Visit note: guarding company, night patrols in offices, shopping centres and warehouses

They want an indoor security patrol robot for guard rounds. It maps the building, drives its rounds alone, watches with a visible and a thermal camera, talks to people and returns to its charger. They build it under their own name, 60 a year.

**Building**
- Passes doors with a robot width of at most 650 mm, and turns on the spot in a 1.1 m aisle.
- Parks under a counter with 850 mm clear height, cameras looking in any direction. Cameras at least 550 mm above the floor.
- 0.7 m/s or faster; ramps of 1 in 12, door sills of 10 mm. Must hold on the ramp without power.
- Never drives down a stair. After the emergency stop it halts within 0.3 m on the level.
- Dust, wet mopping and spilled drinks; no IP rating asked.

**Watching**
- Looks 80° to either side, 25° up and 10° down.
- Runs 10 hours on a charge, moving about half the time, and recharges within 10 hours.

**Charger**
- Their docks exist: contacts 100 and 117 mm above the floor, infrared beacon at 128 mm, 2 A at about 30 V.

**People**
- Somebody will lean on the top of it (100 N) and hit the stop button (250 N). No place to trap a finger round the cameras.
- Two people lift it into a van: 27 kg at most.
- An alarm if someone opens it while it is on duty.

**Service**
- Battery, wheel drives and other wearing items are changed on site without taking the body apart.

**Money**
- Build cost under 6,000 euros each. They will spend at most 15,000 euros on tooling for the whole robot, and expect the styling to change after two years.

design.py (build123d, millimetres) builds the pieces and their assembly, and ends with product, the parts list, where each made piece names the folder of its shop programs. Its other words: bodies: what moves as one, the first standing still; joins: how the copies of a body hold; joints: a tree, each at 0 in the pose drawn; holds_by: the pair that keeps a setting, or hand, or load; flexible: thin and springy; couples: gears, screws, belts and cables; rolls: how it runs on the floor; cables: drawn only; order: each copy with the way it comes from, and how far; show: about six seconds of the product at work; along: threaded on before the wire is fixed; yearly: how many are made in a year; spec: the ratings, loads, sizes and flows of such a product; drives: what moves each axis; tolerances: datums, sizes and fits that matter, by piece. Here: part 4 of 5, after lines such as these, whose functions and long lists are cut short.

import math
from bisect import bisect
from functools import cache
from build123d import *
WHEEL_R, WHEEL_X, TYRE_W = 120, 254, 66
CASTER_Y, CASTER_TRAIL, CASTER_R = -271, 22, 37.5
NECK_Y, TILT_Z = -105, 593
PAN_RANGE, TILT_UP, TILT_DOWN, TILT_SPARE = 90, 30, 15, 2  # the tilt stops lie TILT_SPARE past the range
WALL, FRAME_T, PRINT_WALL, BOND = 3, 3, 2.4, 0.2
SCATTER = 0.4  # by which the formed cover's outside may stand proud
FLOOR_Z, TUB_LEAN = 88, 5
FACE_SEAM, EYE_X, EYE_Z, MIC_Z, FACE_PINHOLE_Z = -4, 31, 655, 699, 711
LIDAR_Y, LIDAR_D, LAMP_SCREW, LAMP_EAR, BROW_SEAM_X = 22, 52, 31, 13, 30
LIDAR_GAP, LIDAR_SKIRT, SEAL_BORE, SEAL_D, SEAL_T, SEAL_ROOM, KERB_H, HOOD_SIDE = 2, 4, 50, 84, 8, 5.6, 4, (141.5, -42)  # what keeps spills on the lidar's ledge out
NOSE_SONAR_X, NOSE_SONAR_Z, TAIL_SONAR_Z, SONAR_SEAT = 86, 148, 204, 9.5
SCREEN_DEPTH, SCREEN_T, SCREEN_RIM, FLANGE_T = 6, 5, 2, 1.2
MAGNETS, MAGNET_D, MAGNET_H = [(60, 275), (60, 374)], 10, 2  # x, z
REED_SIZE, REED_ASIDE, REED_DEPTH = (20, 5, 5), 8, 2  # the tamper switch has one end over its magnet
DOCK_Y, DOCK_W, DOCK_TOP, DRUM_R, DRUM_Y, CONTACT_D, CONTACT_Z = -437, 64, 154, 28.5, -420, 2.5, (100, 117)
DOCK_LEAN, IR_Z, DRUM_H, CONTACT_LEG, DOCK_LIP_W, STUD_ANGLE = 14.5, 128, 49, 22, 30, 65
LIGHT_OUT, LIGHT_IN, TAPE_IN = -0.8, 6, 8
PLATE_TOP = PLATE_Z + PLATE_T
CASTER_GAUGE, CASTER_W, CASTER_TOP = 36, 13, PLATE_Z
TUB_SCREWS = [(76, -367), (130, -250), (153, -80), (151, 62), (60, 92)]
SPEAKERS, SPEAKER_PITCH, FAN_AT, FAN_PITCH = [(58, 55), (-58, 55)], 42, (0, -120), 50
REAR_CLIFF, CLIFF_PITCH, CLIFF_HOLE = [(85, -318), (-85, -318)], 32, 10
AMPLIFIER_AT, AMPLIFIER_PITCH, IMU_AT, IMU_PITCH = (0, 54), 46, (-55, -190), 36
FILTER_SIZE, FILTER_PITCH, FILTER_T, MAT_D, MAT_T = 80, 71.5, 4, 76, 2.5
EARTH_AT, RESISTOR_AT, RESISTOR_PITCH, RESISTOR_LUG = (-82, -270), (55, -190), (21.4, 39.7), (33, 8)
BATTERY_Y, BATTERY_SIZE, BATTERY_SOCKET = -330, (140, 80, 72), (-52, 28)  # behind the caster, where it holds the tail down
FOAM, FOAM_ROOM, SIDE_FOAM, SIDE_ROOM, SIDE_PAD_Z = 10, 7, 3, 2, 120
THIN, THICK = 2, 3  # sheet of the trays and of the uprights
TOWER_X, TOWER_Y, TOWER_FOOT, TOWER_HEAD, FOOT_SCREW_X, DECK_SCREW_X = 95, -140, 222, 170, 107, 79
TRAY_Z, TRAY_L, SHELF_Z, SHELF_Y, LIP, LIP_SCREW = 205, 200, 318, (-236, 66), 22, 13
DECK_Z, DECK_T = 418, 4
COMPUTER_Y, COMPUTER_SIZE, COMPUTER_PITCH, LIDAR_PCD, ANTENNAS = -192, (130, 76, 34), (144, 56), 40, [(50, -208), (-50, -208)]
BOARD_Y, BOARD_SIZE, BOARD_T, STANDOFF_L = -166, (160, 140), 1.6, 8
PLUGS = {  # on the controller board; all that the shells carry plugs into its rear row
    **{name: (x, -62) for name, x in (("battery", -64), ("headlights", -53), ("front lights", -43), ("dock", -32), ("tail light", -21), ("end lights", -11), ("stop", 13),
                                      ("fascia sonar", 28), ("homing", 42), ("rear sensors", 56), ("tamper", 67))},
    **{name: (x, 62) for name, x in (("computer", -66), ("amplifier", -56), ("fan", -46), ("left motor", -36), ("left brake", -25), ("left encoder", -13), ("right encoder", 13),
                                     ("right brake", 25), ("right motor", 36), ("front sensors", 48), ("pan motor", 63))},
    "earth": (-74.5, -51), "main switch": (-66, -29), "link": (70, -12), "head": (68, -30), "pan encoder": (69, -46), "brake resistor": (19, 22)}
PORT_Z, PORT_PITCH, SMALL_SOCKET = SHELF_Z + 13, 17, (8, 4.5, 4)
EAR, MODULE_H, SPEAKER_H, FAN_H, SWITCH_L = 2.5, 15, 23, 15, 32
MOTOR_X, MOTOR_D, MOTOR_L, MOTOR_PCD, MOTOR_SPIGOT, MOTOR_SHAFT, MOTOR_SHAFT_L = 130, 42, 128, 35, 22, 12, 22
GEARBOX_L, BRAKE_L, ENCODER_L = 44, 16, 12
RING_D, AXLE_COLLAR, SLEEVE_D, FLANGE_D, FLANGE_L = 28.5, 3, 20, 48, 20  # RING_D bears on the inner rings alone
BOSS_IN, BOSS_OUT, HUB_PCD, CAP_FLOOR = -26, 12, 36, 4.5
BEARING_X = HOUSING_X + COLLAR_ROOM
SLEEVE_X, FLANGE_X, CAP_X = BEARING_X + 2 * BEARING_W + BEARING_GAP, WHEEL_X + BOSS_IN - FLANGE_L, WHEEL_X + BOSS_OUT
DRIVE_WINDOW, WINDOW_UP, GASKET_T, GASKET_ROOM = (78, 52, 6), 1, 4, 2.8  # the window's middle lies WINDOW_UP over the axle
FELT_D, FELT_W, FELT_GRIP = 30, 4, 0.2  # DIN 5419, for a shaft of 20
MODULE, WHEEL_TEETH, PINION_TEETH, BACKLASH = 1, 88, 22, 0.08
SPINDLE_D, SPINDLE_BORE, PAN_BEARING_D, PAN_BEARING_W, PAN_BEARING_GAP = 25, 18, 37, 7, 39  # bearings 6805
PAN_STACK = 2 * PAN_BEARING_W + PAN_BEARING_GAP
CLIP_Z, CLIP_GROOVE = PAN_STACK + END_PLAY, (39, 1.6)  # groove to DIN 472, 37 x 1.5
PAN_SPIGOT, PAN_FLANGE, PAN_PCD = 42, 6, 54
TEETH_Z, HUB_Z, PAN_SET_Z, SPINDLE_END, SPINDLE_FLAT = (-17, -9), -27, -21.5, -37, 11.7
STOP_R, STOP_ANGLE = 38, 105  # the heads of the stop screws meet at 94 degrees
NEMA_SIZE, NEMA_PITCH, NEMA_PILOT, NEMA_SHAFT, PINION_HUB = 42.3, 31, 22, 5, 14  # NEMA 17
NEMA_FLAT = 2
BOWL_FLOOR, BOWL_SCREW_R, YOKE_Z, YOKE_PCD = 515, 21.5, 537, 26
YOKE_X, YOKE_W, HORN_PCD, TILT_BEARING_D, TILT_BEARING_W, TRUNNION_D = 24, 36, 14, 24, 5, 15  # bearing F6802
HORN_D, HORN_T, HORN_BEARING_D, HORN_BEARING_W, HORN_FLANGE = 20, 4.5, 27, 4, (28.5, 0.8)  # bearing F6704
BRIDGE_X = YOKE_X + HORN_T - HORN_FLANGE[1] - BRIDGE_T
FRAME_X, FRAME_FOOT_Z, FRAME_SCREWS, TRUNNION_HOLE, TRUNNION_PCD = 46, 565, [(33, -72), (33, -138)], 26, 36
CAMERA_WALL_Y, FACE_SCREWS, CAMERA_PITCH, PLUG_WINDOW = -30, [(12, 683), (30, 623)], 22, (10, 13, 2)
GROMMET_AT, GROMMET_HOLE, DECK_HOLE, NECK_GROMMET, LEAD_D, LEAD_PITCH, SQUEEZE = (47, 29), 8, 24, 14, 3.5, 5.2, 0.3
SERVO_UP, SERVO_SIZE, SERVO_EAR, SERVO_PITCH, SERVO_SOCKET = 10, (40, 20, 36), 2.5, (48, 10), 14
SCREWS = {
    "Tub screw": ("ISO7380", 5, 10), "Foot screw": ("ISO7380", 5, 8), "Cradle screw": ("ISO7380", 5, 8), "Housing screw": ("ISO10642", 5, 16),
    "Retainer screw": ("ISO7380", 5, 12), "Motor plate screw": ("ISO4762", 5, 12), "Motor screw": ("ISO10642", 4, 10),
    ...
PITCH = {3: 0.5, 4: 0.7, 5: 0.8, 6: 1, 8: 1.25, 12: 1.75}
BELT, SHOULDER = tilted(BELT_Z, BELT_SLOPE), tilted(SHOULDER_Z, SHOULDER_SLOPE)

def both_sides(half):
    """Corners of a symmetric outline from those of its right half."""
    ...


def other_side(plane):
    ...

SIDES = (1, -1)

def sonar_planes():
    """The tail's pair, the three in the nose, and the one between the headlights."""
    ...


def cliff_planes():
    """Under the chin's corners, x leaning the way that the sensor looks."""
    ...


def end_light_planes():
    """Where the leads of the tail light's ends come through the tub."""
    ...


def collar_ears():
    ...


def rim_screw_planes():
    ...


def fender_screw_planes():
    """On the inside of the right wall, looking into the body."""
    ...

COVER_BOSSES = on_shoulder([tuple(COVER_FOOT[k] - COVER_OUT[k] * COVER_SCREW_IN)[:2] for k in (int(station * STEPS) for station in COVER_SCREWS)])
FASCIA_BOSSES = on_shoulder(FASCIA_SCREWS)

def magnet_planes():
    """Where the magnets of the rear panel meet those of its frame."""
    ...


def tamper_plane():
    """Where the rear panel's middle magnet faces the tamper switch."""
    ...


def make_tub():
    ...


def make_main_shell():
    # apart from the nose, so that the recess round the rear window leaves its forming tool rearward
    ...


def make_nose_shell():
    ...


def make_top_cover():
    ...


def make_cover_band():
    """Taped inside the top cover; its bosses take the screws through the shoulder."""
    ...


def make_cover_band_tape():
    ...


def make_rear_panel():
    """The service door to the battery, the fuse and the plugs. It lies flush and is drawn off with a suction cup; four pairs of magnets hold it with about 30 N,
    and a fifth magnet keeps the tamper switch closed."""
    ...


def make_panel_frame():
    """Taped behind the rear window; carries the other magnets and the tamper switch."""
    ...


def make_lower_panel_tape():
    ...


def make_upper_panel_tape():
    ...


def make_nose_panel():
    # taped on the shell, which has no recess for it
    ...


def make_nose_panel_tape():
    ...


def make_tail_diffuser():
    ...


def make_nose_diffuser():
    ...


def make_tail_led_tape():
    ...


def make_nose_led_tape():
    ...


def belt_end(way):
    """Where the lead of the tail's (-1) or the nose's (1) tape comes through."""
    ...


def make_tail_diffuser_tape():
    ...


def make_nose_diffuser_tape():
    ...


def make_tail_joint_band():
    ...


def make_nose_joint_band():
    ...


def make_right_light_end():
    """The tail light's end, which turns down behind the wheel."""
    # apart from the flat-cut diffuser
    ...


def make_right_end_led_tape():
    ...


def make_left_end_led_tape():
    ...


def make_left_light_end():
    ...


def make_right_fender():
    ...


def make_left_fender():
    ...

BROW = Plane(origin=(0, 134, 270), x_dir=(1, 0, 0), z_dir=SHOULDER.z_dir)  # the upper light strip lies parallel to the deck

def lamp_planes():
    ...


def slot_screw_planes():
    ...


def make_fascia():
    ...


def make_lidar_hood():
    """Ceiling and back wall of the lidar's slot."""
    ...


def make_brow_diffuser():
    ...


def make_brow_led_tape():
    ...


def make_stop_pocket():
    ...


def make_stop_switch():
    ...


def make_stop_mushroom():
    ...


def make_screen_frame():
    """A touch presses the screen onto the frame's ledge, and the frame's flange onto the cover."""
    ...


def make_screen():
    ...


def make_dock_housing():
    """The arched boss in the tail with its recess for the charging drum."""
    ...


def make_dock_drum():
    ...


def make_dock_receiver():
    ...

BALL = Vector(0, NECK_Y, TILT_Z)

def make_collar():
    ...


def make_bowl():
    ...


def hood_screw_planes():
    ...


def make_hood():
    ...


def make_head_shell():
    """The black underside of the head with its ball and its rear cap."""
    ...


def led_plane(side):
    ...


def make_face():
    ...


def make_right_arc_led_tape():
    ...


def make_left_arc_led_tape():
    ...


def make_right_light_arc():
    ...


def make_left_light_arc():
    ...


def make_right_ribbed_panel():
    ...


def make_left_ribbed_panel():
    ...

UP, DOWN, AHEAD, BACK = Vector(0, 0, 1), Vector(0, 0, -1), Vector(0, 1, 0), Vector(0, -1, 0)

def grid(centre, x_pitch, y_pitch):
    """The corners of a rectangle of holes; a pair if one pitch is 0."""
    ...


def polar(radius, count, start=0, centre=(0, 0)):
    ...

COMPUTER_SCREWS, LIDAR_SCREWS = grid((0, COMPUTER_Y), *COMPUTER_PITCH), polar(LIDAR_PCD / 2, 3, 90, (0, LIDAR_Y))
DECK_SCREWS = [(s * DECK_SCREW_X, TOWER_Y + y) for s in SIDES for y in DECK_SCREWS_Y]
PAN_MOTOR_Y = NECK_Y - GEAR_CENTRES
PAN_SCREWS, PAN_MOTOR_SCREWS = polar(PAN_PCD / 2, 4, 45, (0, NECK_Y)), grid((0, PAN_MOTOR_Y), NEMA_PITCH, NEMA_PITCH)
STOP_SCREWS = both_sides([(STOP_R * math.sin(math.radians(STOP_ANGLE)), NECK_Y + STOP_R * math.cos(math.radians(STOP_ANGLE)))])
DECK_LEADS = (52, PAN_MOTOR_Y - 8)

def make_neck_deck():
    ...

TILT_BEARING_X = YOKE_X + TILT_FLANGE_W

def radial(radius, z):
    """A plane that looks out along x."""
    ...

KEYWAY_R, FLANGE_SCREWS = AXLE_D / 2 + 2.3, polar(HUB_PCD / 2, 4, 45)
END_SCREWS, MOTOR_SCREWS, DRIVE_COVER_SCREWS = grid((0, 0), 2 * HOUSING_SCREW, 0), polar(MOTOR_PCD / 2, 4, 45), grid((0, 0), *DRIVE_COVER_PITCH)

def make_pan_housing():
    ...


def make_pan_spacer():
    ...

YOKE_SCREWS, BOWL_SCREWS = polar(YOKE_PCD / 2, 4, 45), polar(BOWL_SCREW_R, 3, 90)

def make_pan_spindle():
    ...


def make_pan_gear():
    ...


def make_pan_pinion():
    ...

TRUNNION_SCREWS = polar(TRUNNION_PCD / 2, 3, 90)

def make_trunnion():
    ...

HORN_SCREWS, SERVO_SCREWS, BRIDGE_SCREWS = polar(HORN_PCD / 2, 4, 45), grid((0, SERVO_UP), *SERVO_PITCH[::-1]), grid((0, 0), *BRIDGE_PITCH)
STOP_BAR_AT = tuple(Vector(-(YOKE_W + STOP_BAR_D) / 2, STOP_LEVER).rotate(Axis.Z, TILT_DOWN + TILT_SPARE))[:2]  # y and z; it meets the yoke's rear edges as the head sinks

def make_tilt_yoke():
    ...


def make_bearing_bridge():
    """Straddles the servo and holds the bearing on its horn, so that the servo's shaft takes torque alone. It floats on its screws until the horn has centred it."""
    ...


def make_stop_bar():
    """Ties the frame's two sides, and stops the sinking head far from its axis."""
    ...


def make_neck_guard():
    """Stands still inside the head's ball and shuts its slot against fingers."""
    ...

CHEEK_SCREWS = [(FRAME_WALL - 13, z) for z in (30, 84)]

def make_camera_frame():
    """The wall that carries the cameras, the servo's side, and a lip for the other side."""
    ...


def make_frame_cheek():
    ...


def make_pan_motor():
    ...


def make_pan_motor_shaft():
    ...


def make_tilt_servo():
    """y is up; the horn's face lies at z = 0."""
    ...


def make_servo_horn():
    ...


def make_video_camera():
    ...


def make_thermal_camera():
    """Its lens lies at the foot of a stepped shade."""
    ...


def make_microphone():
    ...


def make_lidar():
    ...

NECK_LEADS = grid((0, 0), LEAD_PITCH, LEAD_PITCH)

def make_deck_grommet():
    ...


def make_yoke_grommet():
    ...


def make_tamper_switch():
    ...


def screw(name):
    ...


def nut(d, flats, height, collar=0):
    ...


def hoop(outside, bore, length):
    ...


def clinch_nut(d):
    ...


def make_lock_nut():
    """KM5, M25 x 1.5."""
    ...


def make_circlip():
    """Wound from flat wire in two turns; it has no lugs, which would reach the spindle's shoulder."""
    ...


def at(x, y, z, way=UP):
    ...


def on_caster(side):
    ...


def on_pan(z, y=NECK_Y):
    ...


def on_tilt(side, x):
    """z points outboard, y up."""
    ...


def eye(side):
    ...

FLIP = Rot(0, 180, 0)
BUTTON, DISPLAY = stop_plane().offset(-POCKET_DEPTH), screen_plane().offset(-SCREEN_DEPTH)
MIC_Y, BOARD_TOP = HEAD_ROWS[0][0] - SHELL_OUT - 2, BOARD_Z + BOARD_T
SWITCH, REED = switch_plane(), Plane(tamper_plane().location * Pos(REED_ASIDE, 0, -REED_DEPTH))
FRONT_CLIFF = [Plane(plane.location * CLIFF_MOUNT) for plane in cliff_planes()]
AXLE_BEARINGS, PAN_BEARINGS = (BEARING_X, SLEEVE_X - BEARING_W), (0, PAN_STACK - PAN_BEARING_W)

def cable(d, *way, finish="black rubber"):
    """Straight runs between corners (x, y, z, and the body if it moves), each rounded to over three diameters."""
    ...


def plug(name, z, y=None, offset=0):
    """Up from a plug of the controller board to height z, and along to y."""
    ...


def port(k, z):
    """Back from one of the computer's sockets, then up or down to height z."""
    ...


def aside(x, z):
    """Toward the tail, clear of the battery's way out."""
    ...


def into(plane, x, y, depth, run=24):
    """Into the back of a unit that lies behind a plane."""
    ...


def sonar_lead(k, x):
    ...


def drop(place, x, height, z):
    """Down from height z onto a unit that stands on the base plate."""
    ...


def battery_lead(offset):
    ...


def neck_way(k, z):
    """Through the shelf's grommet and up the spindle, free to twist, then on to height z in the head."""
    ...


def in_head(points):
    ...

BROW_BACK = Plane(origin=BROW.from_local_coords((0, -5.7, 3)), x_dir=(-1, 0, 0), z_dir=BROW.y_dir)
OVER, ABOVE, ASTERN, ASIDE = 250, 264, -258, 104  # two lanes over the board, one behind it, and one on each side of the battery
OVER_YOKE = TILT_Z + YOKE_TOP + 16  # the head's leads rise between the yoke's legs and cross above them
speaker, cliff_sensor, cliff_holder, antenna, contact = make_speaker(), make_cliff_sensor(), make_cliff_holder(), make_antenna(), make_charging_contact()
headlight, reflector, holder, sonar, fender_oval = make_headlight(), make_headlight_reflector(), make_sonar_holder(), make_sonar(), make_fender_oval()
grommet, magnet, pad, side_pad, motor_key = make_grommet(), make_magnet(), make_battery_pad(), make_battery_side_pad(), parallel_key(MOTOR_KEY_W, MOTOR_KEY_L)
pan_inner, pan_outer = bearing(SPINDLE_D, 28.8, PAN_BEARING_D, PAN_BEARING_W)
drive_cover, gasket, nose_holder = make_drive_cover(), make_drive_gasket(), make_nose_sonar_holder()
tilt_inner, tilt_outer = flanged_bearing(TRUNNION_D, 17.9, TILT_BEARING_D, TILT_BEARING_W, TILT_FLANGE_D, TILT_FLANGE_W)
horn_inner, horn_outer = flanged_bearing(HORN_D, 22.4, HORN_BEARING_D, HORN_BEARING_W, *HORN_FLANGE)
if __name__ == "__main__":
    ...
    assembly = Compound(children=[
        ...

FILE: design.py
        Pos(0, LIDAR_Y, SHELF_Z) * make_lidar(),  # Lidar-1
        *[at(*p, SHELF_Z - THIN, DOWN) * screw("Lidar screw") for p in LIDAR_SCREWS],  # Lidar screw
        Pos(0, LIDAR_Y, SHELF_Z) * hoop(SEAL_D, SEAL_BORE, SEAL_T),  # Lidar seal-1
        Pos(0, 0, DECK_Z - DECK_T) * make_neck_deck(),  # Neck deck-1
        *[Pos(*p, DECK_Z) * screw("Deck screw") for p in DECK_SCREWS],  # Deck screw
        Pos(*DECK_LEADS, DECK_Z - DECK_T / 2) * make_deck_grommet(),  # Deck grommet-1
        *[Pos(*p, DECK_Z) * antenna for p in ANTENNAS],  # Antenna
        on_pan(0, PAN_MOTOR_Y) * FLIP * make_pan_motor(),  # Pan motor-1
        on_pan(0, PAN_MOTOR_Y) * Rot(180, 0, 0) * make_pan_motor_shaft(),  # Pan motor shaft-1
        *[at(*p, DECK_Z - DECK_T, DOWN) * screw("Pan motor screw") for p in PAN_MOTOR_SCREWS],  # Pan motor screw
        on_pan(0, PAN_MOTOR_Y) * make_pan_pinion(),  # Pan pinion-1
        on_pan(0, PAN_MOTOR_Y) * radial(NEMA_FLAT + 5, PAN_SET_Z).location * screw("Pinion set screw"),  # Pinion set screw-1
        on_pan(0) * make_pan_housing(),  # Pan housing-1
        *[Pos(*p, DECK_Z + PAN_FLANGE) * screw("Pan housing screw") for p in PAN_SCREWS],  # Pan housing screw
        *[at(*p, DECK_Z - DECK_T, DOWN) * screw("Pan stop screw") for p in STOP_SCREWS],  # Pan stop screw
        *[on_pan(z) * pan_outer for z in PAN_BEARINGS],  # Pan bearing outer ring
        *[on_pan(z) * pan_inner for z in PAN_BEARINGS],  # Pan bearing inner ring
        on_pan(PAN_BEARING_W) * make_pan_spacer(),  # Pan spacer-1
        on_pan(CLIP_Z) * make_circlip(),  # Circlip-1
        on_pan(0) * make_pan_spindle(),  # Pan spindle-1
        on_pan(0) * make_pan_gear(),  # Pan gear-1
        on_pan(TEETH_Z[1], NECK_Y + STOP_R) * screw("Gear stop screw"),  # Gear stop screw-1
        on_pan(0) * radial(SPINDLE_FLAT + 8, PAN_SET_Z).location * screw("Gear set screw"),  # Gear set screw-1
        on_pan(HUB_Z - 7) * make_lock_nut(),  # Lock nut-1
        Pos(0, NECK_Y) * make_bowl(),  # Bowl-1
        *[Pos(x, NECK_Y + y, BOWL_FLOOR + PRINT_WALL) * screw("Bowl screw") for x, y in BOWL_SCREWS],  # Bowl screw
        Pos(BALL) * make_tilt_yoke(),  # Tilt yoke-1
        Pos(0, NECK_Y, YOKE_Z + THICK / 2) * make_yoke_grommet(),  # Yoke grommet-1
        Pos(BALL) * make_neck_guard(),  # Neck guard-1
        *[Pos(x, NECK_Y + y, YOKE_Z + THICK) * screw("Yoke screw") for x, y in YOKE_SCREWS],  # Yoke screw
        on_tilt(1, YOKE_X) * make_tilt_servo(),  # Tilt servo-1
        on_tilt(1, YOKE_X) * make_servo_horn(),  # Servo horn-1
        *[on_tilt(1, YOKE_X - THICK) * Pos(p) * FLIP * screw("Horn screw") for p in HORN_SCREWS],  # Horn screw
        *[on_tilt(1, FRAME_X - THIN) * Pos(p) * FLIP * screw("Servo screw") for p in SERVO_SCREWS],  # Servo screw
        *[on_tilt(1, FRAME_X + SERVO_EAR) * Pos(p) * nut(3, 5.5, 2.4, 1.6) for p in SERVO_SCREWS],  # Servo nut
        on_tilt(1, BRIDGE_X) * make_bearing_bridge(),  # Bearing bridge-1
        on_tilt(1, YOKE_X + HORN_T - HORN_BEARING_W) * horn_outer,  # Horn bearing outer ring-1
        on_tilt(1, YOKE_X + HORN_T - HORN_BEARING_W) * horn_inner,  # Horn bearing inner ring-1
        *[on_tilt(1, FRAME_X) * Pos(p) * screw("Bridge screw") for p in BRIDGE_SCREWS],  # Bridge screw
        on_tilt(1, 0) * Pos(STOP_BAR_AT) * make_stop_bar(),  # Stop bar-1
        *[Pos(BALL) * at(s * FRAME_X, *STOP_BAR_AT, (s, 0, 0)) * screw("Stop bar screw") for s in SIDES],  # Stop bar screw
        on_tilt(-1, TILT_BEARING_X - TILT_BEARING_W) * tilt_outer,  # Tilt bearing outer ring-1
        on_tilt(-1, TILT_BEARING_X - TILT_BEARING_W) * tilt_inner,  # Tilt bearing inner ring-1
        on_tilt(-1, FRAME_X) * FLIP * make_trunnion(),  # Trunnion-1
        *[on_tilt(-1, FRAME_X + 3) * Pos(p) * screw("Trunnion screw") for p in TRUNNION_SCREWS],  # Trunnion screw
        *[on_tilt(-1, FRAME_X - THIN) * Pos(p) * FLIP * clinch_nut(3) for p in TRUNNION_SCREWS],  # Trunnion nut
        Pos(BALL) * make_camera_frame(),  # Camera frame-1
        Pos(BALL) * make_frame_cheek(),  # Frame cheek-1
        *[at(2 * THIN - FRAME_X, NECK_Y + y, TILT_Z + z, (1, 0, 0)) * clinch_nut(3) for y, z in CHEEK_SCREWS],  # Cheek nut
        *[at(-FRAME_X, NECK_Y + y, TILT_Z + z, (-1, 0, 0)) * screw("Cheek screw") for y, z in CHEEK_SCREWS],  # Cheek screw
        *[at(s * (FRAME_X - THIN / 2), NECK_Y + GROMMET_AT[0], TILT_Z + GROMMET_AT[1], (s, 0, 0)) * grommet for s in SIDES],  # Grommet
        eye(1).location * make_video_camera(),  # Video camera-1
        eye(-1).location * make_thermal_camera(),  # Thermal camera-1
        *[at(x, CAMERA_WALL_Y - THIN, z, BACK) * screw("Camera screw") for x, z in both_sides(grid((EYE_X, EYE_Z), 0, CAMERA_PITCH))],  # Camera screw
        make_face(),  # Face-1
        *[at(x, CAMERA_WALL_Y - THIN, z, BACK) * screw("Face screw") for x, z in both_sides(FACE_SCREWS)],  # Face screw
        at(0, MIC_Y, MIC_Z, AHEAD) * make_microphone(),  # Microphone-1
        make_head_shell(),  # Head shell-1
        *[Pos(*p, FRAME_FOOT_Z + THIN) * screw("Frame screw") for p in both_sides(FRAME_SCREWS)],  # Frame screw
        make_right_arc_led_tape(),  # Right arc LED tape-1
        make_left_arc_led_tape(),  # Left arc LED tape-1
        make_right_light_arc(),  # Right light arc-1
        make_left_light_arc(),  # Left light arc-1
        make_right_ribbed_panel(),  # Right ribbed panel-1
        make_left_ribbed_panel(),  # Left ribbed panel-1
        make_hood(),  # Hood-1
        *[p.location * FLIP * screw("Hood screw") for p in hood_screw_planes()],  # Hood screw
        make_tub(),  # Tub-1
        *[at(*p, FLOOR_Z, DOWN) * hoop(11, 5.3, 1.2) for p in both_sides(TUB_SCREWS)],  # Tub spring washer
        *[at(*p, FLOOR_Z - 1.2, DOWN) * screw("Tub screw") for p in both_sides(TUB_SCREWS)],  # Tub screw
        make_right_end_led_tape(),  # Right end LED tape-1
        make_left_end_led_tape(),  # Left end LED tape-1
        make_right_light_end(),  # Right light end-1
        make_left_light_end(),  # Left light end-1
        *[p.location * holder for p in sonar_planes()[::4]],  # Sonar holder
        *[p.location * nose_holder for p in sonar_planes()[1:4]],  # Nose sonar holder
        *[p.location * sonar for p in sonar_planes()],  # Sonar
        make_dock_housing(),  # Dock housing-1
        make_dock_drum(),  # Dock drum-1
        make_dock_receiver(),  # Dock receiver-1
        *[Pos(0, DRUM_Y, z) * contact for z in CONTACT_Z],  # Charging contact
        make_main_shell(),  # Main shell-1
        make_nose_shell(),  # Nose shell-1
        *[p.location * screw("Rim screw") for p in rim_screw_planes()],  # Rim screw
        make_tail_joint_band(),  # Tail joint band-1
        make_nose_joint_band(),  # Nose joint band-1
        BELT.location * make_tail_led_tape(),  # Tail LED tape-1
        BELT.location * make_nose_led_tape(),  # Nose LED tape-1
        BELT.location * make_tail_diffuser(),  # Tail diffuser-1
        BELT.location * make_nose_diffuser(),  # Nose diffuser-1
        make_tail_diffuser_tape(),  # Tail diffuser tape-1
        make_nose_diffuser_tape(),  # Nose diffuser tape-1
        make_rear_panel(),  # Rear panel-1
        *[p.location * magnet for p in magnet_planes()],  # Panel magnet
        make_panel_frame(),  # Panel frame-1
        *[p.offset(-MAGNET_H).location * magnet for p in magnet_planes()],  # Frame magnet
        tamper_plane().location * magnet,  # Tamper magnet-1
        REED.location * make_tamper_switch(),  # Tamper switch-1
        make_lower_panel_tape(),  # Lower panel tape-1
        make_upper_panel_tape(),  # Upper panel tape-1
        make_nose_panel(),  # Nose panel-1
        make_nose_panel_tape(),  # Nose panel tape-1
        make_right_fender(),  # Right fender-1
        make_left_fender(),  # Left fender-1
        *[Rot(0, 0, turn) * fender_oval for turn in (0, 180)],  # Fender oval
        *[p.location * screw("Fender screw") for p in (*fender_screw_planes(), *map(other_side, fender_screw_planes()))],  # Fender screw
        make_stop_pocket(),  # Stop pocket-1
        BUTTON.location * make_stop_switch(),  # Stop switch-1
        BUTTON.location * make_stop_mushroom(),  # Stop button-1
        make_fascia(),  # Fascia-1
        *[p.location * headlight for p in lamp_planes()],  # Headlight
        *[p.location * reflector for p in lamp_planes()],  # Headlight reflector
        *[p.location * Pos(s * LAMP_SCREW, 0, -LAMP_EAR - 2) * FLIP * screw("Lamp screw") for p in lamp_planes() for s in SIDES],  # Lamp screw
        BROW.location * make_brow_diffuser(),  # Brow diffuser-1
        BROW.location * make_brow_led_tape(),  # Brow LED tape-1
        make_lidar_hood(),  # Lidar hood-1
        *[p.location * screw("Slot screw") for p in slot_screw_planes()],  # Slot screw
        make_top_cover(),  # Top cover-1
        SHOULDER.location * make_cover_band(),  # Cover band-1
        make_cover_band_tape(),  # Cover band tape-1
        *[p.offset(-WALL).location * FLIP * screw("Shoulder screw") for p in (*COVER_BOSSES, *FASCIA_BOSSES)],  # Shoulder screw
        make_screen_frame(),  # Screen frame-1
        DISPLAY.location * make_screen(),  # Screen-1
        make_collar(),  # Collar-1
        *[p.offset(SCATTER + PRINT_WALL).location * screw("Collar screw") for p in collar_ears()],  # Collar screw
        *[p.offset(-WALL).location * FLIP * nut(3, 5.5, 2.4, 1.6) for p in collar_ears()],  # Collar nut
    ])


# ---------------------------------------------------------------- the product

def made(name, material, finish):
    return {name: {"folder": name.lower().replace(" ", "_"), "material": material, "finish": finish}}


def bought(what, finish, material, grams, threads=()):
    return {"bought": what, "finish": finish, "material": material, "grams": grams, **({"threads": list(threads)} if threads else {})}


def taps(d, places, start, end):
    return [{"male": False, "d": d, "pitch": PITCH[d], "from": [*p, start], "to": [*p, end]} for p in places]


def thread(male, d, pitch, start, end):
    return [{"male": male, "d": d, "pitch": pitch, "from": [0, 0, start], "to": [0, 0, end]}]


def each(name, count, first=1):
    return [f"{name}-{k}" for k in range(first, first + count)]


def of(side, *names):
    """The copies on the right (1) or left (-1) side; a name may come with their number on a side."""
    pairs = (name if isinstance(name, tuple) else (name, 1) for name in names)
    return [copy for name, count in pairs for copy in each(name, count, 1 + count * (side < 0))]


def one(*names):
    return [f"{name}-1" for name in names]


def put(copies, way=None, travel=40, **more):
    return {"put": [copies] if isinstance(copies, str) else copies, **({"from": [round(v, 4) for v in way], "travel": travel} if way else {}), **more}


def group(name, *steps):
    return {"group": name, "steps": list(steps)}


def hinge(name, on, moves, point, axis, **more):
    return {"name": name, "type": "hinge", "on": on, "moves": moves, "at": list(point), "axis": list(axis), **more}


HAND, RIGHT, LEFT = {1: "right", -1: "left"}, Vector(1, 0, 0), Vector(-1, 0, 0)


def drive_steps(s):
    out, name = RIGHT * s, HAND[s]
    inner, outer = of(s, ("Axle bearing inner ring", 2)), of(s, ("Axle bearing outer ring", 2))
    return [group(f"{name} axle", put(of(s, "Axle")), put([inner[0], outer[0]], out, 130), put(of(s, "Bearing spacer"), out, 130), put([inner[1], outer[1]], out, 110)),
            group(f"{name} motor", put(of(s, "Gearmotor", "Gearmotor shaft")), put(of(s, "Motor key"), UP), put(of(s, "Motor plate"), out), put(of(s, ("Motor screw", 4)), out)),
            group(f"{name} drive", put(of(s, "Bearing housing")), put(f"@{name} axle", out, 60), put(of(s, "Bearing retainer"), out, 100), put(of(s, ("Retainer screw", 2)), out),
                  put(f"@{name} motor", -out), put(of(s, ("Motor plate screw", 2)), -out), put(of(s, "Axle sleeve"), out, 100)),
            put(f"@{name} drive", out, 200), put(of(s, ("Housing screw", 4)), DOWN),
            group(f"{name} cover", put(of(s, "Drive cover")), put(of(s, "Felt ring"), -out), put(of(s, "Drive gasket"), -out)),
            put(f"@{name} cover", out, 100), put(of(s, ("Drive cover screw", 4)), out), put(of(s, "Axle key"), UP, 20)]


def wheel_steps(s):
    out, name = RIGHT * s, HAND[s]
    return [group(f"{name} wheel", put(of(s, "Rim", "Tyre")), put(of(s, "Drive flange"), -out), put(of(s, ("Flange screw", 4)), -out)),
            put(f"@{name} wheel", out, 90), put(of(s, "Hub cap"), out), put(of(s, "Wheel screw"), out)]


SONAR_HOLDERS = ["Sonar holder-1", *each("Nose sonar holder", 3), "Sonar holder-2"]


def sonar_steps(k):
    out = sonar_planes()[k - 1].z_dir
    return [put(SONAR_HOLDERS[k - 1], out), put(f"Sonar-{k}", -out, 20)]


def cliff_steps(k):
    inward, back = -cliff_planes()[k - 1].z_dir, FRONT_CLIFF[k - 1].z_dir
    return [group(f"cliff {k}", put(f"Cliff holder-{k}"), put(f"Cliff sensor-{k}", back), put(each("Cliff screw", 2, 2 * k - 1), back)), put(f"@cliff {k}", inward, 120)]


def fender_steps(*numbers):
    planes = (*fender_screw_planes(), *map(other_side, fender_screw_planes()))
    return [put(f"Fender screw-{k}", planes[k - 1].z_dir, 20) for k in numbers]


def magnet_steps(name, way):
    return [put(f"{name} magnet-{k}", p.z_dir * way, 20) for k, p in enumerate(magnet_planes(), 1)]


def belt_steps(name, way):
    return [group(f"{name} belt", put(f"{name} joint band-1"), put(f"{name} LED tape-1", BELT.y_dir * way, 400)),
            group(f"{name} light", put(f"{name} diffuser-1"), put(f"{name} diffuser tape-1", BELT.z_dir))]


GREY, BLACK, DARK, BLUE, ANODISED = "#77797d paint", "#101012 paint", "#303134 paint", "#58b0ff plastic", "aluminium"
BAR, SHEET, PLATED = "aluminium 6061-T6", "aluminium 5052-H32", ("mild steel S235", "zinc steel")
GEARMOTOR = "planetary gear motor 42 mm, 24 V 50 W, 49:1, with power-off brake 12 V 3 W 0.06 N m, quadrature encoder and suppression capacitors"
STEPPER, SERVO = "NEMA 17 stepper motor 0.45 N m 1.5 A with absolute magnetic encoder", "bus servo 12 V, 2.9 N m, 345:1, with absolute encoder"
WHEEL, CASTER = "spoked wheel 240 x 66 with tyre", "twin-wheel swivel caster 75 mm, M12 stem, 60 kg"
TILT_BEARING, HORN_BEARING = "flanged ball bearing F6802, 15 x 24 x 5", "flanged ball bearing F6704, 20 x 27 x 4"
STOP, HEADLIGHT = "emergency stop button 16 mm, latching, two closed contacts", "headlight with four LEDs, 9 to 32 V 3 W"

product = {
    "name": "Security patrol robot",
    "yearly": 60,
    "pieces": {
        **made("Tub", "ABS", "#303134 plastic"), **made("Main shell", "ABS", GREY), **made("Nose shell", "ABS", GREY), **made("Top cover", "ABS", "#101012 plastic"),
        **{name: piece for finish, names in (
            (GREY, ("Right fender", "Left fender", "Fender oval", "Right ribbed panel", "Left ribbed panel")),
            (BLACK, ("Fascia", "Stop pocket", "Screen frame", "Dock drum", "Collar", "Bowl", "Neck guard", "Head shell", "Face", "Rear panel", "Panel frame")),
            (DARK, ("Nose panel", "Lidar hood", "Sonar holder", "Nose sonar holder", "Cliff holder", "Drive cover", "Dock housing", "Hood")),
            ("white plastic", ("Tail joint band", "Nose joint band", "Cover band"))) for item in names for name, piece in made(item, "PA12", finish).items()},
        **made("Right light arc", "resin", BLUE), **made("Left light arc", "resin", BLUE), **made("Right light end", "resin", BLUE), **made("Left light end", "resin", BLUE),
        **made("Tail diffuser", "acrylic", BLUE), **made("Nose diffuser", "acrylic", BLUE), **made("Brow diffuser", "acrylic", BLUE),
        **made("Charging contact", "phosphor bronze", "nickel"), **made("Controller board", "FR4", "green plastic"),
        **made("Base plate", BAR, ANODISED), **made("Neck deck", BAR, ANODISED), **made("Upright", *PLATED), **made("Electronics tray", *PLATED),
        **made("Lidar shelf", *PLATED), **made("Battery strap", *PLATED), **made("Battery cradle", *PLATED), **made("Tilt yoke", SHEET, ANODISED), **made("Camera frame", SHEET, ANODISED),
        **made("Frame cheek", SHEET, ANODISED), **made("Bearing bridge", BAR, ANODISED), **made("Stop bar", BAR, ANODISED),
        **made("Bearing housing", BAR, ANODISED), **made("Motor plate", *PLATED), **made("Bearing retainer", *PLATED),
        **made("Axle", "steel C45", "blackened steel"), **made("Bearing spacer", BAR, ANODISED), **made("Axle sleeve", BAR, ANODISED), **made("Drive flange", BAR, ANODISED),
        **made("Hub cap", BAR, ANODISED), **made("Pan housing", BAR, ANODISED), **made("Pan spacer", BAR, ANODISED), **made("Pan gear", BAR, ANODISED),
        **made("Pan pinion", "brass C360", "brass"), **made("Pan spindle", BAR, ANODISED), **made("Trunnion", BAR, ANODISED),
        "Gearmotor": bought(GEARMOTOR, "steel", "steel", 840, taps(4, MOTOR_SCREWS, 0, -8)), "Gearmotor shaft": bought(GEARMOTOR, "steel", "steel", 27),
        "Pan motor": bought(STEPPER, "black paint", "steel", 310, taps(3, grid((0, 0), NEMA_PITCH, NEMA_PITCH), 0, -5)), "Pan motor shaft": bought(STEPPER, "steel", "steel", 5),
        "Tilt servo": bought(SERVO, "black plastic", "PA6-GF30", 58), "Servo horn": bought(SERVO, "aluminium", "aluminium", 4, taps(3, HORN_SCREWS, 0, HORN_T)),
        "Rim": bought(WHEEL, BLACK, "aluminium", 720, taps(5, FLANGE_SCREWS, BOSS_IN, BOSS_IN + 14)), "Tyre": bought(WHEEL, "black rubber", "rubber", 1400),
        "Caster stem": bought(CASTER, "zinc steel", "steel", 70, thread(True, 12, PITCH[12], CASTER_TOP, CASTER_TOP + 24)), "Caster body": bought(CASTER, "white plastic", "PA6", 110),
        "Caster disc": bought(CASTER, "white plastic", "PA6", 40), "Caster tread": bought(CASTER, "#48494c rubber", "TPU", 20),
        "Battery": bought("lithium battery pack 7S4P 25.9 V 12.8 Ah with protection board, fuse and thermistor", "blue plastic", "PVC", 1550),
        "Battery pad": bought(f"self-adhesive foam pad {FOAM} mm", "black rubber", "foam", 5), "Battery side pad": bought(f"self-adhesive foam pad {SIDE_FOAM} mm", "black rubber", "foam", 0.2),
        **{f"{name} tape": bought("double-sided acrylic foam tape 8 x 0.8", "black rubber", "foam", 3) for name in ("Lower panel", "Upper panel", "Cover band")},
        **{f"{end} diffuser tape": bought("double-sided acrylic foam tape 3 x 1.5", "black rubber", "foam", 2) for end in ("Tail", "Nose")},
        "Nose panel tape": bought("double-sided acrylic foam sheet 0.8", "black rubber", "foam", 5),
        "Drive gasket": bought(f"self-adhesive closed-cell foam strip 12 x {GASKET_T}", "black rubber", "foam", 2),
        "Lidar seal": bought(f"self-adhesive closed-cell foam ring {SEAL_BORE} x {SEAL_D} x {SEAL_T}", "black rubber", "foam", 3),
        "Felt ring": bought(f"felt ring DIN 5419, {SLEEVE_D} x {FELT_D} x {FELT_W}, oiled", "#b8b2a4 plastic", "felt", 0.6),
        "Filter frame": bought(f"frame of a fan filter {FILTER_SIZE} mm", "black plastic", "ABS", 9), "Filter mat": bought("washable open-cell filter mat", "black rubber", "foam", 0.4),
        "Brake resistor": bought("aluminium-clad wirewound resistor 18 ohm, rated 50 W", "#b89a4a paint", "aluminium", 32),
        "Tamper switch": bought("reed switch, closed by a magnet", "black plastic", "ABS", 1),
        "Computer": bought("embedded computer with Wi-Fi in a finned case, 9 to 36 V 12 W", "black paint", "aluminium", 420),
        "Lidar": bought("360 degree lidar scanner, 5 V 2 W", "black plastic", "PC", 150, taps(3, polar(LIDAR_PCD / 2, 3, 90), 0, 6)),
        "Video camera": bought("1080P camera, 2.8 mm lens, with infrared lamps, 5 V 2 W", "#1c1d20 plastic", "aluminium", 60, taps(3, grid((0, 0), 0, CAMERA_PITCH), 0, 6)),
        "Thermal camera": bought("thermal camera core, 2.9 mm lens, 5 V 1 W", "#1c1d20 plastic", "aluminium", 70, taps(3, grid((0, 0), 0, CAMERA_PITCH), 0, 6)),
        "Microphone": bought("electret microphone 9.7 mm", "black plastic", "aluminium", 1),
        "Sonar": bought("ultrasonic sensor pair with I2C, 5 V", "aluminium", "aluminium", 9),
        "Cliff sensor": bought("infrared time-of-flight distance sensor with I2C, 5 V", "black plastic", "ABS", 6),
        "Inertial sensor": bought("six-axis inertial sensor with I2C, 5 V", "black plastic", "ABS", 12),
        "Dock receiver": bought("infrared homing receiver, 5 V", "#1a1012 plastic", "PC", 5),
        "Amplifier": bought("class D audio amplifier 2 x 5 W, 9 to 36 V", "black plastic", "ABS", 35),
        "Speaker": bought("speaker 50 mm 8 ohm 5 W", "black paint", "steel", 70), "Fan": bought("fan 60 x 15, 12 V 1 W", "black plastic", "PBT-GF30", 35),
        "Grommet": bought("cable grommet 5 x 8 for 2 mm sheet", "black rubber", "rubber", 0.3), "Earth terminal": bought("ring terminal M4", "tin", "copper", 1),
        "Deck grommet": bought("cable grommet 18 x 24 for 4 mm sheet", "black rubber", "rubber", 2),
        **{f"{place} grommet": bought(f"split grommet 14 for four leads of 3.5 in {t} mm sheet", "black rubber", "rubber", 1) for place, t in (("Shelf", THIN), ("Yoke", THICK))},
        "Antenna": bought("Wi-Fi antenna with M6 stud", "black plastic", "TPE", 10, thread(True, 6, PITCH[6], 0, -8)),
        "Screen": bought("5.5 inch touch screen with driver board, 5 V 2 W", "#17181b plastic", "glass", 130),
        "Headlight": bought(HEADLIGHT, BLACK, "aluminium", 85), "Headlight reflector": bought(HEADLIGHT, "chrome", "PC", 10),
        "Tail LED tape": bought("blue LED tape 12 V 2 W", "white plastic", "PET", 14), "Nose LED tape": bought("blue LED tape 12 V 1 W", "white plastic", "PET", 6),
        "Brow LED tape": bought("blue LED tape 12 V 0.5 W", "white plastic", "PET", 3),
        **{f"{side} arc LED tape": bought("blue COB LED tape 3 mm, 12 V 0.3 W", "white plastic", "PET", 0.6) for side in ("Right", "Left")},
        **{f"{side} end LED tape": bought("blue zigzag LED tape 4 mm, 12 V 0.2 W", "white plastic", "PET", 0.4) for side in ("Right", "Left")},
        "Stop switch": bought(STOP, "black plastic", "PA6", 14, thread(True, 16, 1, 0, -16)), "Stop button": bought(STOP, "#e02830 plastic", "PC", 8),
        "Main switch": bought("key switch 16 mm, off and on, 36 V 10 A", "stainless steel", "stainless steel", 22, thread(True, 16, 1, 0, -16)),
        "Panel nut": bought("panel nut M16 x 1", "nickel", "brass", 4, thread(False, 16, 1, 0, 4)),
        "Tub spring washer": bought("conical spring washer DIN 6796 M5", "zinc steel", "spring steel", 0.7),
        "Axle key": bought("parallel key DIN 6885 A 5 x 5 x 16", "steel", "steel", 3), "Motor key": bought("parallel key DIN 6885 A 4 x 4 x 14", "steel", "steel", 1.7),
        "Lock nut": bought("bearing lock nut KM5, M25 x 1.5", "steel", "steel", 28, thread(False, SPINDLE_D, 1.5, 0, 7)),
        "Circlip": {**bought("spiral circlip without lugs, for a groove DIN 472 37 x 1.5", "blackened steel", "spring steel", 4), "flexible": True},
        **{f"{place} bearing {ring} ring": {"bought": "BEARING 6805"} for place in ("Axle", "Pan") for ring in ("inner", "outer")},
        "Tilt bearing inner ring": bought(TILT_BEARING, "steel", "steel", 2.5), "Tilt bearing outer ring": bought(TILT_BEARING, "steel", "steel", 5.5),
        "Horn bearing inner ring": bought(HORN_BEARING, "steel", "steel", 2.4), "Horn bearing outer ring": bought(HORN_BEARING, "steel", "steel", 4),
        # The lock nut, the set screws and the screws of drives, wheels, cameras, pan and tilt stages go in with medium thread lock, which isn't listed
        **{name: {"bought": f"{standard} {'M' * (standard != 'TAPPING')}{d}x{length}"} for name, (standard, d, length) in SCREWS.items()},
        **{name: {"bought": "CLINCH M4"} for name in ("Upright nut", "Tray nut", "Shelf nut", "Cradle nut")},
        **{name: {"bought": "CLINCH M3"} for name in ("Trunnion nut", "Cheek nut", "Computer nut")},
        **{f"{place} magnet": {"bought": f"MAGNET {MAGNET_D}x{MAGNET_H}"} for place in ("Panel", "Frame", "Tamper")}, "Standoff": {"bought": f"STANDOFF M3x{STANDOFF_L}"},
        **{name: {"bought": "ISO10511 M3"} for name in ("Servo nut", "Collar nut")},
        "Caster nut": {"bought": "ISO7040 M12"}, "Caster washer": {"bought": "ISO7089 M12"},
    },
    "bodies": {
        "base": one("Base plate"),
        **{f"{HAND[s]} wheel": of(s, "Gearmotor shaft", "Motor key", "Axle", ("Axle bearing inner ring", 2), "Bearing spacer", "Axle sleeve", "Axle key", "Drive flange",
                                  ("Flange screw", 4), "Rim", "Tyre", "Hub cap", "Wheel screw") for s in SIDES},
        "caster": one("Caster body"),
        **{f"{HAND[s]} caster wheel": of(s, "Caster disc", "Caster tread") for s in SIDES},
        "pan rotor": one("Pan motor shaft", "Pan pinion", "Pinion set screw"),
        "neck": [*one("Pan spindle", "Pan spacer", "Pan gear", "Gear stop screw", "Gear set screw", "Lock nut", "Bowl", "Tilt yoke", "Yoke grommet", "Neck guard", "Servo horn"),
                 *one("Tilt bearing outer ring", "Horn bearing inner ring"), *each("Pan bearing inner ring", 2), *each("Bowl screw", 3), *each("Yoke screw", 4), *each("Horn screw", 4)],
        "head": [*each("Cheek nut", 2), *each("Cheek screw", 2), *each("Grommet", 2), *each("Bridge screw", 4), *each("Stop bar screw", 2),
                 *one("Bearing bridge", "Horn bearing outer ring", "Stop bar"),
                 *one("Camera frame", "Frame cheek", "Tilt servo", "Trunnion", "Tilt bearing inner ring", "Video camera", "Thermal camera", "Face", "Microphone", "Head shell", "Hood",
                      "Right light arc", "Left light arc", "Right arc LED tape", "Left arc LED tape", "Right ribbed panel", "Left ribbed panel"),
                 *each("Servo screw", 4), *each("Servo nut", 4), *each("Trunnion screw", 3),
                 *each("Trunnion nut", 3), *each("Camera screw", 4), *each("Face screw", 4), *each("Frame screw", 4), *each("Hood screw", 6)],
        "button": one("Stop button"),
    },
    "joins": [
        *([copy, holder, "press"] for copies, holder in (
            (each("Upright nut", 3), "Upright-1"), (each("Upright nut", 3, 4), "Upright-2"), ([*each("Tray nut", 4), *each("Standoff", 8)], "Electronics tray-1"),
            ([*each("Shelf nut", 4), *each("Computer nut", 4)], "Lidar shelf-1"), (each("Cradle nut", 2), "Battery cradle-1"), (each("Trunnion nut", 3), "Frame cheek-1"), (each("Cheek nut", 2), "Camera frame-1"),
            *((of(s, ("Axle bearing inner ring", 2), "Axle key"), *of(s, "Axle")) for s in SIDES), *((of(s, "Motor key"), *of(s, "Gearmotor shaft")) for s in SIDES),
            (each("Pan bearing inner ring", 2), "Pan spindle-1"), (one("Shelf grommet"), "Lidar shelf-1"), (one("Yoke grommet"), "Tilt yoke-1")) for copy in copies),

        *([copy, holder, "glue"] for copies, holder in (
            ([*one("Right light end", "Left light end", "Right end LED tape", "Left end LED tape", "Dock housing"), *SONAR_HOLDERS[:4], *each("Cliff holder", 2)], "Tub-1"),
            ([*one("Dock drum"), *each("Charging contact", 2)], "Dock housing-1"),
            (one("Tilt bearing outer ring", "Neck guard"), "Tilt yoke-1"), (one("Tilt bearing inner ring"), "Trunnion-1"),
            (one("Horn bearing inner ring"), "Servo horn-1"), (one("Horn bearing outer ring"), "Bearing bridge-1"),
            *((of(s, "Drive gasket", "Felt ring"), *of(s, "Drive cover")) for s in SIDES), (one("Lidar seal"), "Lidar shelf-1"),
            (one("Tamper magnet"), "Rear panel-1"), (one("Tamper switch"), "Panel frame-1"),
            (one("Dock receiver"), "Dock drum-1"), *(([f"Sonar-{k}"], holder) for k, holder in enumerate(SONAR_HOLDERS, 1)),
            (one("Tail joint band"), "Main shell-1"), (one("Nose joint band"), "Nose shell-1"), (one("Tail diffuser", "Main shell"), "Tail diffuser tape-1"),
            *((one(name, "Nose shell"), f"{name} tape-1") for name in ("Nose diffuser", "Nose panel")),
            *((one("Lower panel tape", "Upper panel tape"), holder) for holder in one("Panel frame", "Main shell")),
            (one("Cover band", "Top cover"), "Cover band tape-1"), (one("Stop pocket"), "Main shell-1"), (each("Panel magnet", 4), "Rear panel-1"), (each("Frame magnet", 4), "Panel frame-1"),
            (one("Tail LED tape"), "Tail joint band-1"), (one("Nose LED tape"), "Nose joint band-1"), (one("Brow LED tape"), "Brow diffuser-1"),
            (["Brow diffuser-1", SONAR_HOLDERS[4]], "Fascia-1"), (one("Lidar hood", "Screen frame"), "Top cover-1"), (one("Screen"), "Screen frame-1"),
            (["Fender oval-1"], "Right fender-1"), (["Fender oval-2"], "Left fender-1"), (one("Microphone"), "Face-1"),
            (["Battery pad-1", *each("Battery side pad", 4)], "Battery cradle-1"), (["Battery pad-2"], "Battery strap-1"),
            ([f"{side} {name}-1" for side in ("Right", "Left") for name in ("light arc", "arc LED tape", "ribbed panel")], "Head shell-1")) for copy in copies),
        *([*pair, "magnet"] for pair in zip(each("Panel magnet", 4), each("Frame magnet", 4))),
    ],
    "joints": [
        *(hinge(f"{HAND[s]} drive", "base", f"{HAND[s]} wheel", (s * (BEARING_X + SLEEVE_X) / 2, 0, WHEEL_R), LEFT) for s in SIDES),
        hinge("caster swivel", "base", "caster", (0, CASTER_Y, CASTER_TOP - 15), UP),
        *(hinge(f"{HAND[s]} caster axle", "caster", f"{HAND[s]} caster wheel", on_caster(s).position, LEFT) for s in SIDES),
        hinge("pan", "base", "neck", (0, NECK_Y, DECK_Z + PAN_STACK / 2), UP, range=[-PAN_RANGE, PAN_RANGE]),
        hinge("pan rotor", "base", "pan rotor", (0, PAN_MOTOR_Y, DECK_Z), UP),
        hinge("tilt", "neck", "head", BALL, RIGHT, range=[-TILT_DOWN, TILT_UP]),
        {"name": "stop", "type": "slide", "on": "base", "moves": "button", "at": list(BUTTON.origin), "axis": list(-BUTTON.z_dir), "range": [0, 4], "holds_by": one("Stop button", "Stop switch")},
    ],
    "couples": [{"follows": "pan rotor", "drive": "pan", "ratio": -WHEEL_TEETH / PINION_TEETH, "between": one("Pan pinion", "Pan gear")}],
    # Wheels: 0.066 N m/A x 49 x 0.75 gives 3 N m at 1.5 A and 8 at the bridges' forward limit of 3.6 A; 3,100 rpm give 0.8 m/s.
    #   The right motor's plug is crossed, so that forward is the same for both bridges.
    #   The centre of mass lies 100 behind the axle and 210 high, so the tail lifts at 107 N of braking, on the level (4.7 m/s2) as on a ramp. The controller brakes at 2.5 m/s2.
    #   Whatever it commands, a comparator lets each bridge coast once 1.4 A flow backward through its shunt: 75 N from both wheels, or 95 with the gears' drag.
    #   The stop button lets both bridges coast, so that the motors' braking doesn't add to that of the brakes.
    #   Without power the two brakes give 2 x 0.06 x 49 / 0.12 = 49 N: they hold on 12 degrees and stop the robot in 0.19 m.
    #   The front cliff sensors see the floor 243 ahead of the tyres, in their tracks; a stop takes 168 with 50 ms of delay. The robot reverses only to dock, at 0.15 m/s.
    # Pan: 0.36 N m at 1.2 A x 4; its encoder counts the motor, and finds the head's zero at a stop. Tilt: the head's weight asks 0.35 N m; without power it sinks to its stop.
    #   A hand that leans on the hood with 100 N turns the servo back at its current limit. The stop bar then takes 235 N, and each of the two tilt bearings 130 N.
    "drives": [
        *({"joint": f"{HAND[s]} drive", "by": of(s, "Gearmotor", "Gearmotor shaft"), "rated": 3, "peak": 8, "speed": 380, "brake": True} for s in SIDES),
        {"joint": "pan", "by": one("Pan motor", "Pan motor shaft"), "rated": 0.8, "peak": 1.4, "speed": 60},
        {"joint": "tilt", "by": one("Tilt servo", "Servo horn"), "rated": 1, "peak": 2.9, "speed": 40},
    ],
    "rolls": {"along": list(AHEAD), "wheels": [*([f"{HAND[s]} drive", *of(s, "Tyre")] for s in SIDES), *([f"{HAND[s]} caster axle", *of(s, "Caster tread")] for s in SIDES)]},
    # Supply rails:
    #   24 V: battery 25.9 V (29.4 V full) through the board's 10 A fuse and the main switch, a key switch ahead of the left wheel. Behind a resettable fuse each: computer 0.75 A, amplifier 0.4 A (both 9 to 36 V).
    #   Charging: the dock's 2 A go through a 3 A fuse and two diodes straight to the battery: 6.5 h switched off, 8.5 h switched on. The open main switch leaves all loads dead.
    #   12 V, 2 A, regulated: over a MOSFET each, fan 0.08 A, headlights 0.5 A, LED tapes 0.4 A; and, through the stop button's first contact, relay coil and wheel brakes 0.55 A.
    #   Drive rail: 24 V behind the relay and a soft-start MOSFET, whose gate runs through the stop button's second contact. The controller reads the rail, and so finds either stuck.
    #     It feeds two DRV8871 bridges (wheel motors, 3.6 A each), an A4988 (pan motor, 1.2 A, off between moves) and a second 12 V converter (tilt servo, 2 A, signal in its cable).
    #     A chopper switches the brake resistor on at 32.8 V and off at 31.9 V: 1.8 A against the 1.6 A that both wheels feed back at most. Stuck on, it takes 48 W of its 50.
    #     To wheel the robot, its brakes are lifted from the screen; switched off, it is carried by the fenders.
    #   5 V, 1 A: controller, wheel encoders (two inputs each), pan encoder, sonars, cliff and inertial sensors (I2C), homing receiver, and the tamper switch, which raises the alarm when the rear panel is lifted.
    #   5 V from the computer's USB sockets: cameras with microphone, lidar, screen. The computer talks to the controller over the link cable.
    #   Ground is wired to a bare spot of the base plate. The computer's sockets and the plugs of the shells' leads are reached through the rear panel.
    #   Plugs that would do harm if swapped have different housings.
    # Mean draw on a patrol that moves half the time, with the screen dark: computer 12 W, lidar 2, cameras 3, logic and sensors 1.5, servo 1.5, fan 0.5, dimmed tapes 1.5,
    #   relay and brakes 2, wheels 5: 29 W, or 10 h from 90% of 332 Wh. With the headlights on it is 36 W and 8 h.
    # Leads that don't move are tied to the tower; their ties, plugs and slack are left off
    "cables": [
        cable(3, *battery_lead(-2), finish="red rubber"), cable(3, *battery_lead(2)),
        *(cable(3, *plug("main switch", 240 + 2 * s, TOWER_Y - 20, 2 * s), (-125, TOWER_Y - 20, 240 + 2 * s), (-125, 40, 240 + 2 * s), *into(SWITCH, 0, 2 * s, SWITCH_L, 40), finish="red rubber")
          for s in SIDES),
        *(cable(2, *plug("brake resistor", OVER, -28, 1.2 * s), (PLUGS["brake resistor"][0] + 1.2 * s, -28, 170 + 2 * s),
                *drop((RESISTOR_AT[0], RESISTOR_AT[1] + s * RESISTOR_LUG[0]), 0, RESISTOR_LUG[1] + 1.5, 170 + 2 * s)) for s in SIDES),
        cable(2, *plug("tamper", OVER, ASTERN), *aside(ASIDE, OVER), *into(REED, 0, 0, REED_SIZE[2], 20)),
        *(cable(2.5, *plug("dock", 238, ASTERN, 2 * s), *aside(-ASIDE - 2 * s, z + 60), (-DRUM_R - 0.5, BATTERY_Y - 56, z), (-DRUM_R - 0.5, DRUM_Y + CONTACT_LEG, z))
          for s, z in zip(SIDES, CONTACT_Z)),
        cable(2, *plug("earth", 236, EARTH_AT[1]), (EARTH_AT[0] + 7.5, EARTH_AT[1], PLATE_TOP + 8), finish="green rubber"),
        cable(4, *plug("stop", OVER, -276), (PLUGS["stop"][0], -276, 380), *into(BUTTON, 0, 0, 34)),
        *(cable(d, *plug(f"{HAND[s]} {name}", OVER, 0), (s * (MOTOR_X - z), 0, WHEEL_R + MOTOR_D / 2 - sunk_by)) for s in SIDES
          for name, d, z, sunk_by in (("motor", 4.5, 94, 0.5), ("brake", 3, MOTOR_L - ENCODER_L - BRAKE_L / 2, 0), ("encoder", 3.5, MOTOR_L - ENCODER_L / 2, 2))),
        cable(4, *plug("pan motor", 372), (50, PAN_MOTOR_Y - 4, 380), (50, PAN_MOTOR_Y - 4, DECK_Z + 30), (NEMA_SIZE / 2, PAN_MOTOR_Y - 4, DECK_Z + 30)),
        cable(3, *plug("pan encoder", ABOVE), (54, NECK_Y - 8, ABOVE), (54, NECK_Y - 8, 364), (54, PAN_MOTOR_Y - 12, 372), (54, PAN_MOTOR_Y - 12, DECK_Z + 46),
              (14.6, PAN_MOTOR_Y - 3.3, DECK_Z + 46)),
        cable(LEAD_D, *plug("head", 285, None, -3), *neck_way(2, OVER_YOKE),
              *in_head([(YOKE_X + SERVO_SOCKET, NECK_Y, z) for z in (OVER_YOKE, TILT_Z + SERVO_UP + SERVO_SIZE[0] / 2 - SMALL_SOCKET[2])])),
        cable(LEAD_D, *plug("head", 285, None, 3), *neck_way(0, 615)),
        *(cable(2, *in_head([*((NECK_LEADS[0][0], NECK_Y + NECK_LEADS[0][1], z) for z in (615, 629)), *into(led_plane(s), 0, 0, -0.1, 70)])) for s in SIDES),
        *(cable(LEAD_D, *port(k, 285), *neck_way(2 + s, OVER_YOKE + 6), *in_head(into(eye(s), 0, -2, -SMALL_SOCKET[2], 26))) for s, k in ((1, 0), (-1, -1))),
        cable(1.6, *in_head([(0, MIC_Y - 5, MIC_Z), (0, -52, MIC_Z), *into(eye(1), 0, 3, 0, 22)])),
        cable(4, *plug("computer", 274), *port(-3, 274)[::-1]),
        cable(3, *plug("link", 274), *port(2, 274)[::-1]),
        cable(3.5, *port(1, 274), (PORT_PITCH, -20, 274), (0, LIDAR_Y, 274), (0, LIDAR_Y, SHELF_Z)),
        cable(5, *port(3, 410), *into(DISPLAY, 20, -6, SCREEN_T + 8, 36)),
        *(cable(2, (s * COMPUTER_SIZE[0] / 2, COMPUTER_Y, PORT_Z), (s * 82, COMPUTER_Y, PORT_Z), (s * 82, COMPUTER_Y, 366), (x, y, 385), (x, y, DECK_Z - 8))
          for s, (x, y) in zip(SIDES, ANTENNAS)),
        cable(3, *port(-2, 274), (-2 * PORT_PITCH, -24, 274), (-2 * PORT_PITCH, -24, 165), *drop(AMPLIFIER_AT, 4, MODULE_H, 165)),
        cable(3, *plug("amplifier", OVER, AMPLIFIER_AT[1]), *drop(AMPLIFIER_AT, -8, MODULE_H, 190)),
        *(cable(2.5, *drop(AMPLIFIER_AT, 18 * s, MODULE_H, 140)[::-1], *drop(place, 0, SPEAKER_H, 140)) for s, place in zip(SIDES, SPEAKERS)),
        cable(2.5, *plug("fan", OVER, -28), (PLUGS["fan"][0], -28, 160), *drop(FAN_AT, -8, FAN_H, 160)),
        cable(3, *plug("headlights", ABOVE, 66), *into(lamp_planes()[1], 0, 6, 22, 30)),
        cable(3, *into(lamp_planes()[1], 0, -8, 22)[::-1], *into(lamp_planes()[0], 0, -8, 22)),
        cable(2.5, *plug("front lights", ABOVE, 50), *into(BROW_BACK, 5, 0, 0, 40)),
        cable(2.5, *into(BROW_BACK, -5, 0, 0, 45)[::-1], *into(belt_end(1), 0, 0, TAPE_IN, 110)),
        cable(2.5, *plug("tail light", 244, ASTERN), *aside(-ASIDE, 232), *into(belt_end(-1), 0, 0, TAPE_IN, 50)),
        *(cable(2, *plug("end lights", ABOVE, TOWER_Y, s), (s * 150, TOWER_Y, ABOVE), *into(plane, 0, 0, -0.1, 36)) for s, plane in zip(SIDES, end_light_planes())),
        cable(2.5, *plug("homing", 238, ASTERN), *aside(ASIDE, 160), (0, BATTERY_Y - 56, IR_Z), (0, -430, IR_Z)),
        cable(3, *plug("fascia sonar", ABOVE, 62), *sonar_lead(4, 0)),
        cable(3, *plug("front sensors", OVER, 90), (PLUGS["front sensors"][0], 90, 150), (0, 140, 150), *sonar_lead(1, 0)),
        *(cable(3, *sonar_lead(1, -4 * s)[::-1], *sonar_lead(k, 3 * s)) for s, k in zip(SIDES, (2, 3))),
        *(cable(3, *sonar_lead(k, -3 * s)[::-1], *into(plane, 0, 0, -MODULE_H, -24)) for s, k, plane in zip(SIDES, (2, 3), FRONT_CLIFF)),
        cable(3, *plug("rear sensors", 244, ASTERN), *aside(ASIDE, TAIL_SONAR_Z), *sonar_lead(0, 3)),
        cable(3, *sonar_lead(0, -3)[::-1], (-ASIDE + 8, BATTERY_Y - 56, 150), *drop(REAR_CLIFF[1], -3, MODULE_H, 150)),
        cable(3, *drop(REAR_CLIFF[1], 0, MODULE_H, 134)[::-1], *((x, BATTERY_Y + 52, 134) for x, _ in REAR_CLIFF[::-1]), *drop(REAR_CLIFF[0], 0, MODULE_H, 134)),
        cable(3, *drop(REAR_CLIFF[1], 3, MODULE_H, 142)[::-1], *drop(IMU_AT, 0, MODULE_H, 142)),
    ],
    "order": [
        put("Base plate-1"),
        put([*one("Caster stem", "Caster body"), *each("Caster disc", 2), *each("Caster tread", 2)], DOWN), put("Caster washer-1", UP), put("Caster nut-1", UP),
        put([*each("Speaker", 2), *each("Cliff sensor", 2, 3), *one("Amplifier", "Inertial sensor", "Brake resistor", "Fan")], UP, 60), put([*each("Module screw", 18), *each("Fan screw", 4)], UP),
        put("Earth terminal-1", UP), put("Earth screw-1", UP),
        group("cradle", put("Battery cradle-1"), put(each("Cradle nut", 2), DOWN, 10), put("Battery pad-1", UP, 90), put(each("Battery side pad", 4), UP, 90)),
        put("@cradle", UP, 90), put(each("Cradle screw", 4), UP, 90),
        group("tray", put("Electronics tray-1"), put(each("Tray nut", 2), LEFT, 10), put(each("Tray nut", 2, 3), RIGHT, 10), put(each("Standoff", 8), DOWN),
              put("Controller board-1", UP), put(each("Board screw", 8), UP)),
        group("shelf", put("Lidar shelf-1"), put(each("Shelf nut", 2), LEFT, 10), put(each("Shelf nut", 2, 3), RIGHT, 10), put(each("Computer nut", 4), DOWN),
              put(one("Lidar", "Computer"), UP), put(each("Lidar screw", 3), DOWN), put(each("Computer screw", 4), UP), put("Lidar seal-1", UP, 50)),
        *(group(f"{HAND[s]} upright", put(of(s, "Upright")), put(of(s, ("Upright nut", 3)), DOWN, 10)) for s in SIDES),
        put("@right upright", UP), put(each("Foot screw", 3), UP), put("@tray", LEFT, 200), put("@shelf", LEFT, 200), put(of(1, ("Tray screw", 2), ("Shelf screw", 2)), RIGHT),
        put("@left upright", UP, 350), put(each("Foot screw", 3, 4), UP), put(of(-1, ("Tray screw", 2), ("Shelf screw", 2)), LEFT),
        group("gear", put("Pan gear-1"), put("Gear stop screw-1", UP)),
        group("pan stage", put("Neck deck-1"), put(one("Pan motor", "Pan motor shaft"), UP), put([*each("Pan motor screw", 4), *each("Pan stop screw", 2)], DOWN), put("Pan pinion-1", DOWN),
              put("Pinion set screw-1", RIGHT), put("Pan housing-1", UP), put(each("Pan housing screw", 4), UP, 60), put(one("Pan bearing inner ring", "Pan bearing outer ring"), UP, 70),
              put("Pan spacer-1", UP, 70), put(["Pan bearing inner ring-2", "Pan bearing outer ring-2"], UP), put("Circlip-1", UP), put("Pan spindle-1", UP, 110),
              put("@gear", DOWN), put("Lock nut-1", DOWN), put("Gear set screw-1", RIGHT), put([*each("Antenna", 2), "Deck grommet-1"], UP)),
        put("@pan stage", UP, 60), put(each("Deck screw", 6), UP),
        # The head's four leads are plugged in below now, and drawn up through the open hole and the spindle by their small upper plugs; the split grommets close round them.
        put("Shelf grommet-1", UP, 20),
        group("drum", put("Dock drum-1"), put("Dock receiver-1", BACK)),
        group("tub", put("Tub-1"), *(put(f"{HAND[s].title()} {name}-1", RIGHT * s) for s in SIDES for name in ("end LED tape", "light end")),
              *(step for k in range(1, 5) for step in sonar_steps(k)), *cliff_steps(1), *cliff_steps(2), put("Main switch-1", SWITCH.z_dir), put("Panel nut-1", -SWITCH.z_dir, 32),
              put("Dock housing-1", BACK, 60), put("@drum", BACK, 60), put(each("Charging contact", 2), BACK, 70)),
        put("@tub", DOWN, 240), put(each("Tub spring washer", 10), DOWN), put(each("Tub screw", 10), DOWN),
        *belt_steps("Tail", -1), *belt_steps("Nose", 1),
        group("brow", put("Brow diffuser-1"), put("Brow LED tape-1", -BROW.y_dir)),
        group("fascia", put("Fascia-1"), *(put(of(s, "Headlight", "Headlight reflector"), BACK, 30) for s in SIDES), put(each("Lamp screw", 4), BACK, 15), *sonar_steps(5),
              put("@brow", BROW.y_dir)),
        group("band", put("Cover band-1"), put("Cover band tape-1", SHOULDER.z_dir)),
        group("cover", put("Top cover-1"), put("Screen frame-1", DISPLAY.z_dir), put("Screen-1", DISPLAY.z_dir), put("Collar-1", SHOULDER.z_dir, 60),
              *(put(f"Collar {name}-{k}", p.z_dir * way, 20) for k, p in enumerate(collar_ears(), 1) for name, way in (("screw", 1), ("nut", -1))),
              put("@band", -SHOULDER.z_dir), put("Lidar hood-1", DOWN, 80)),
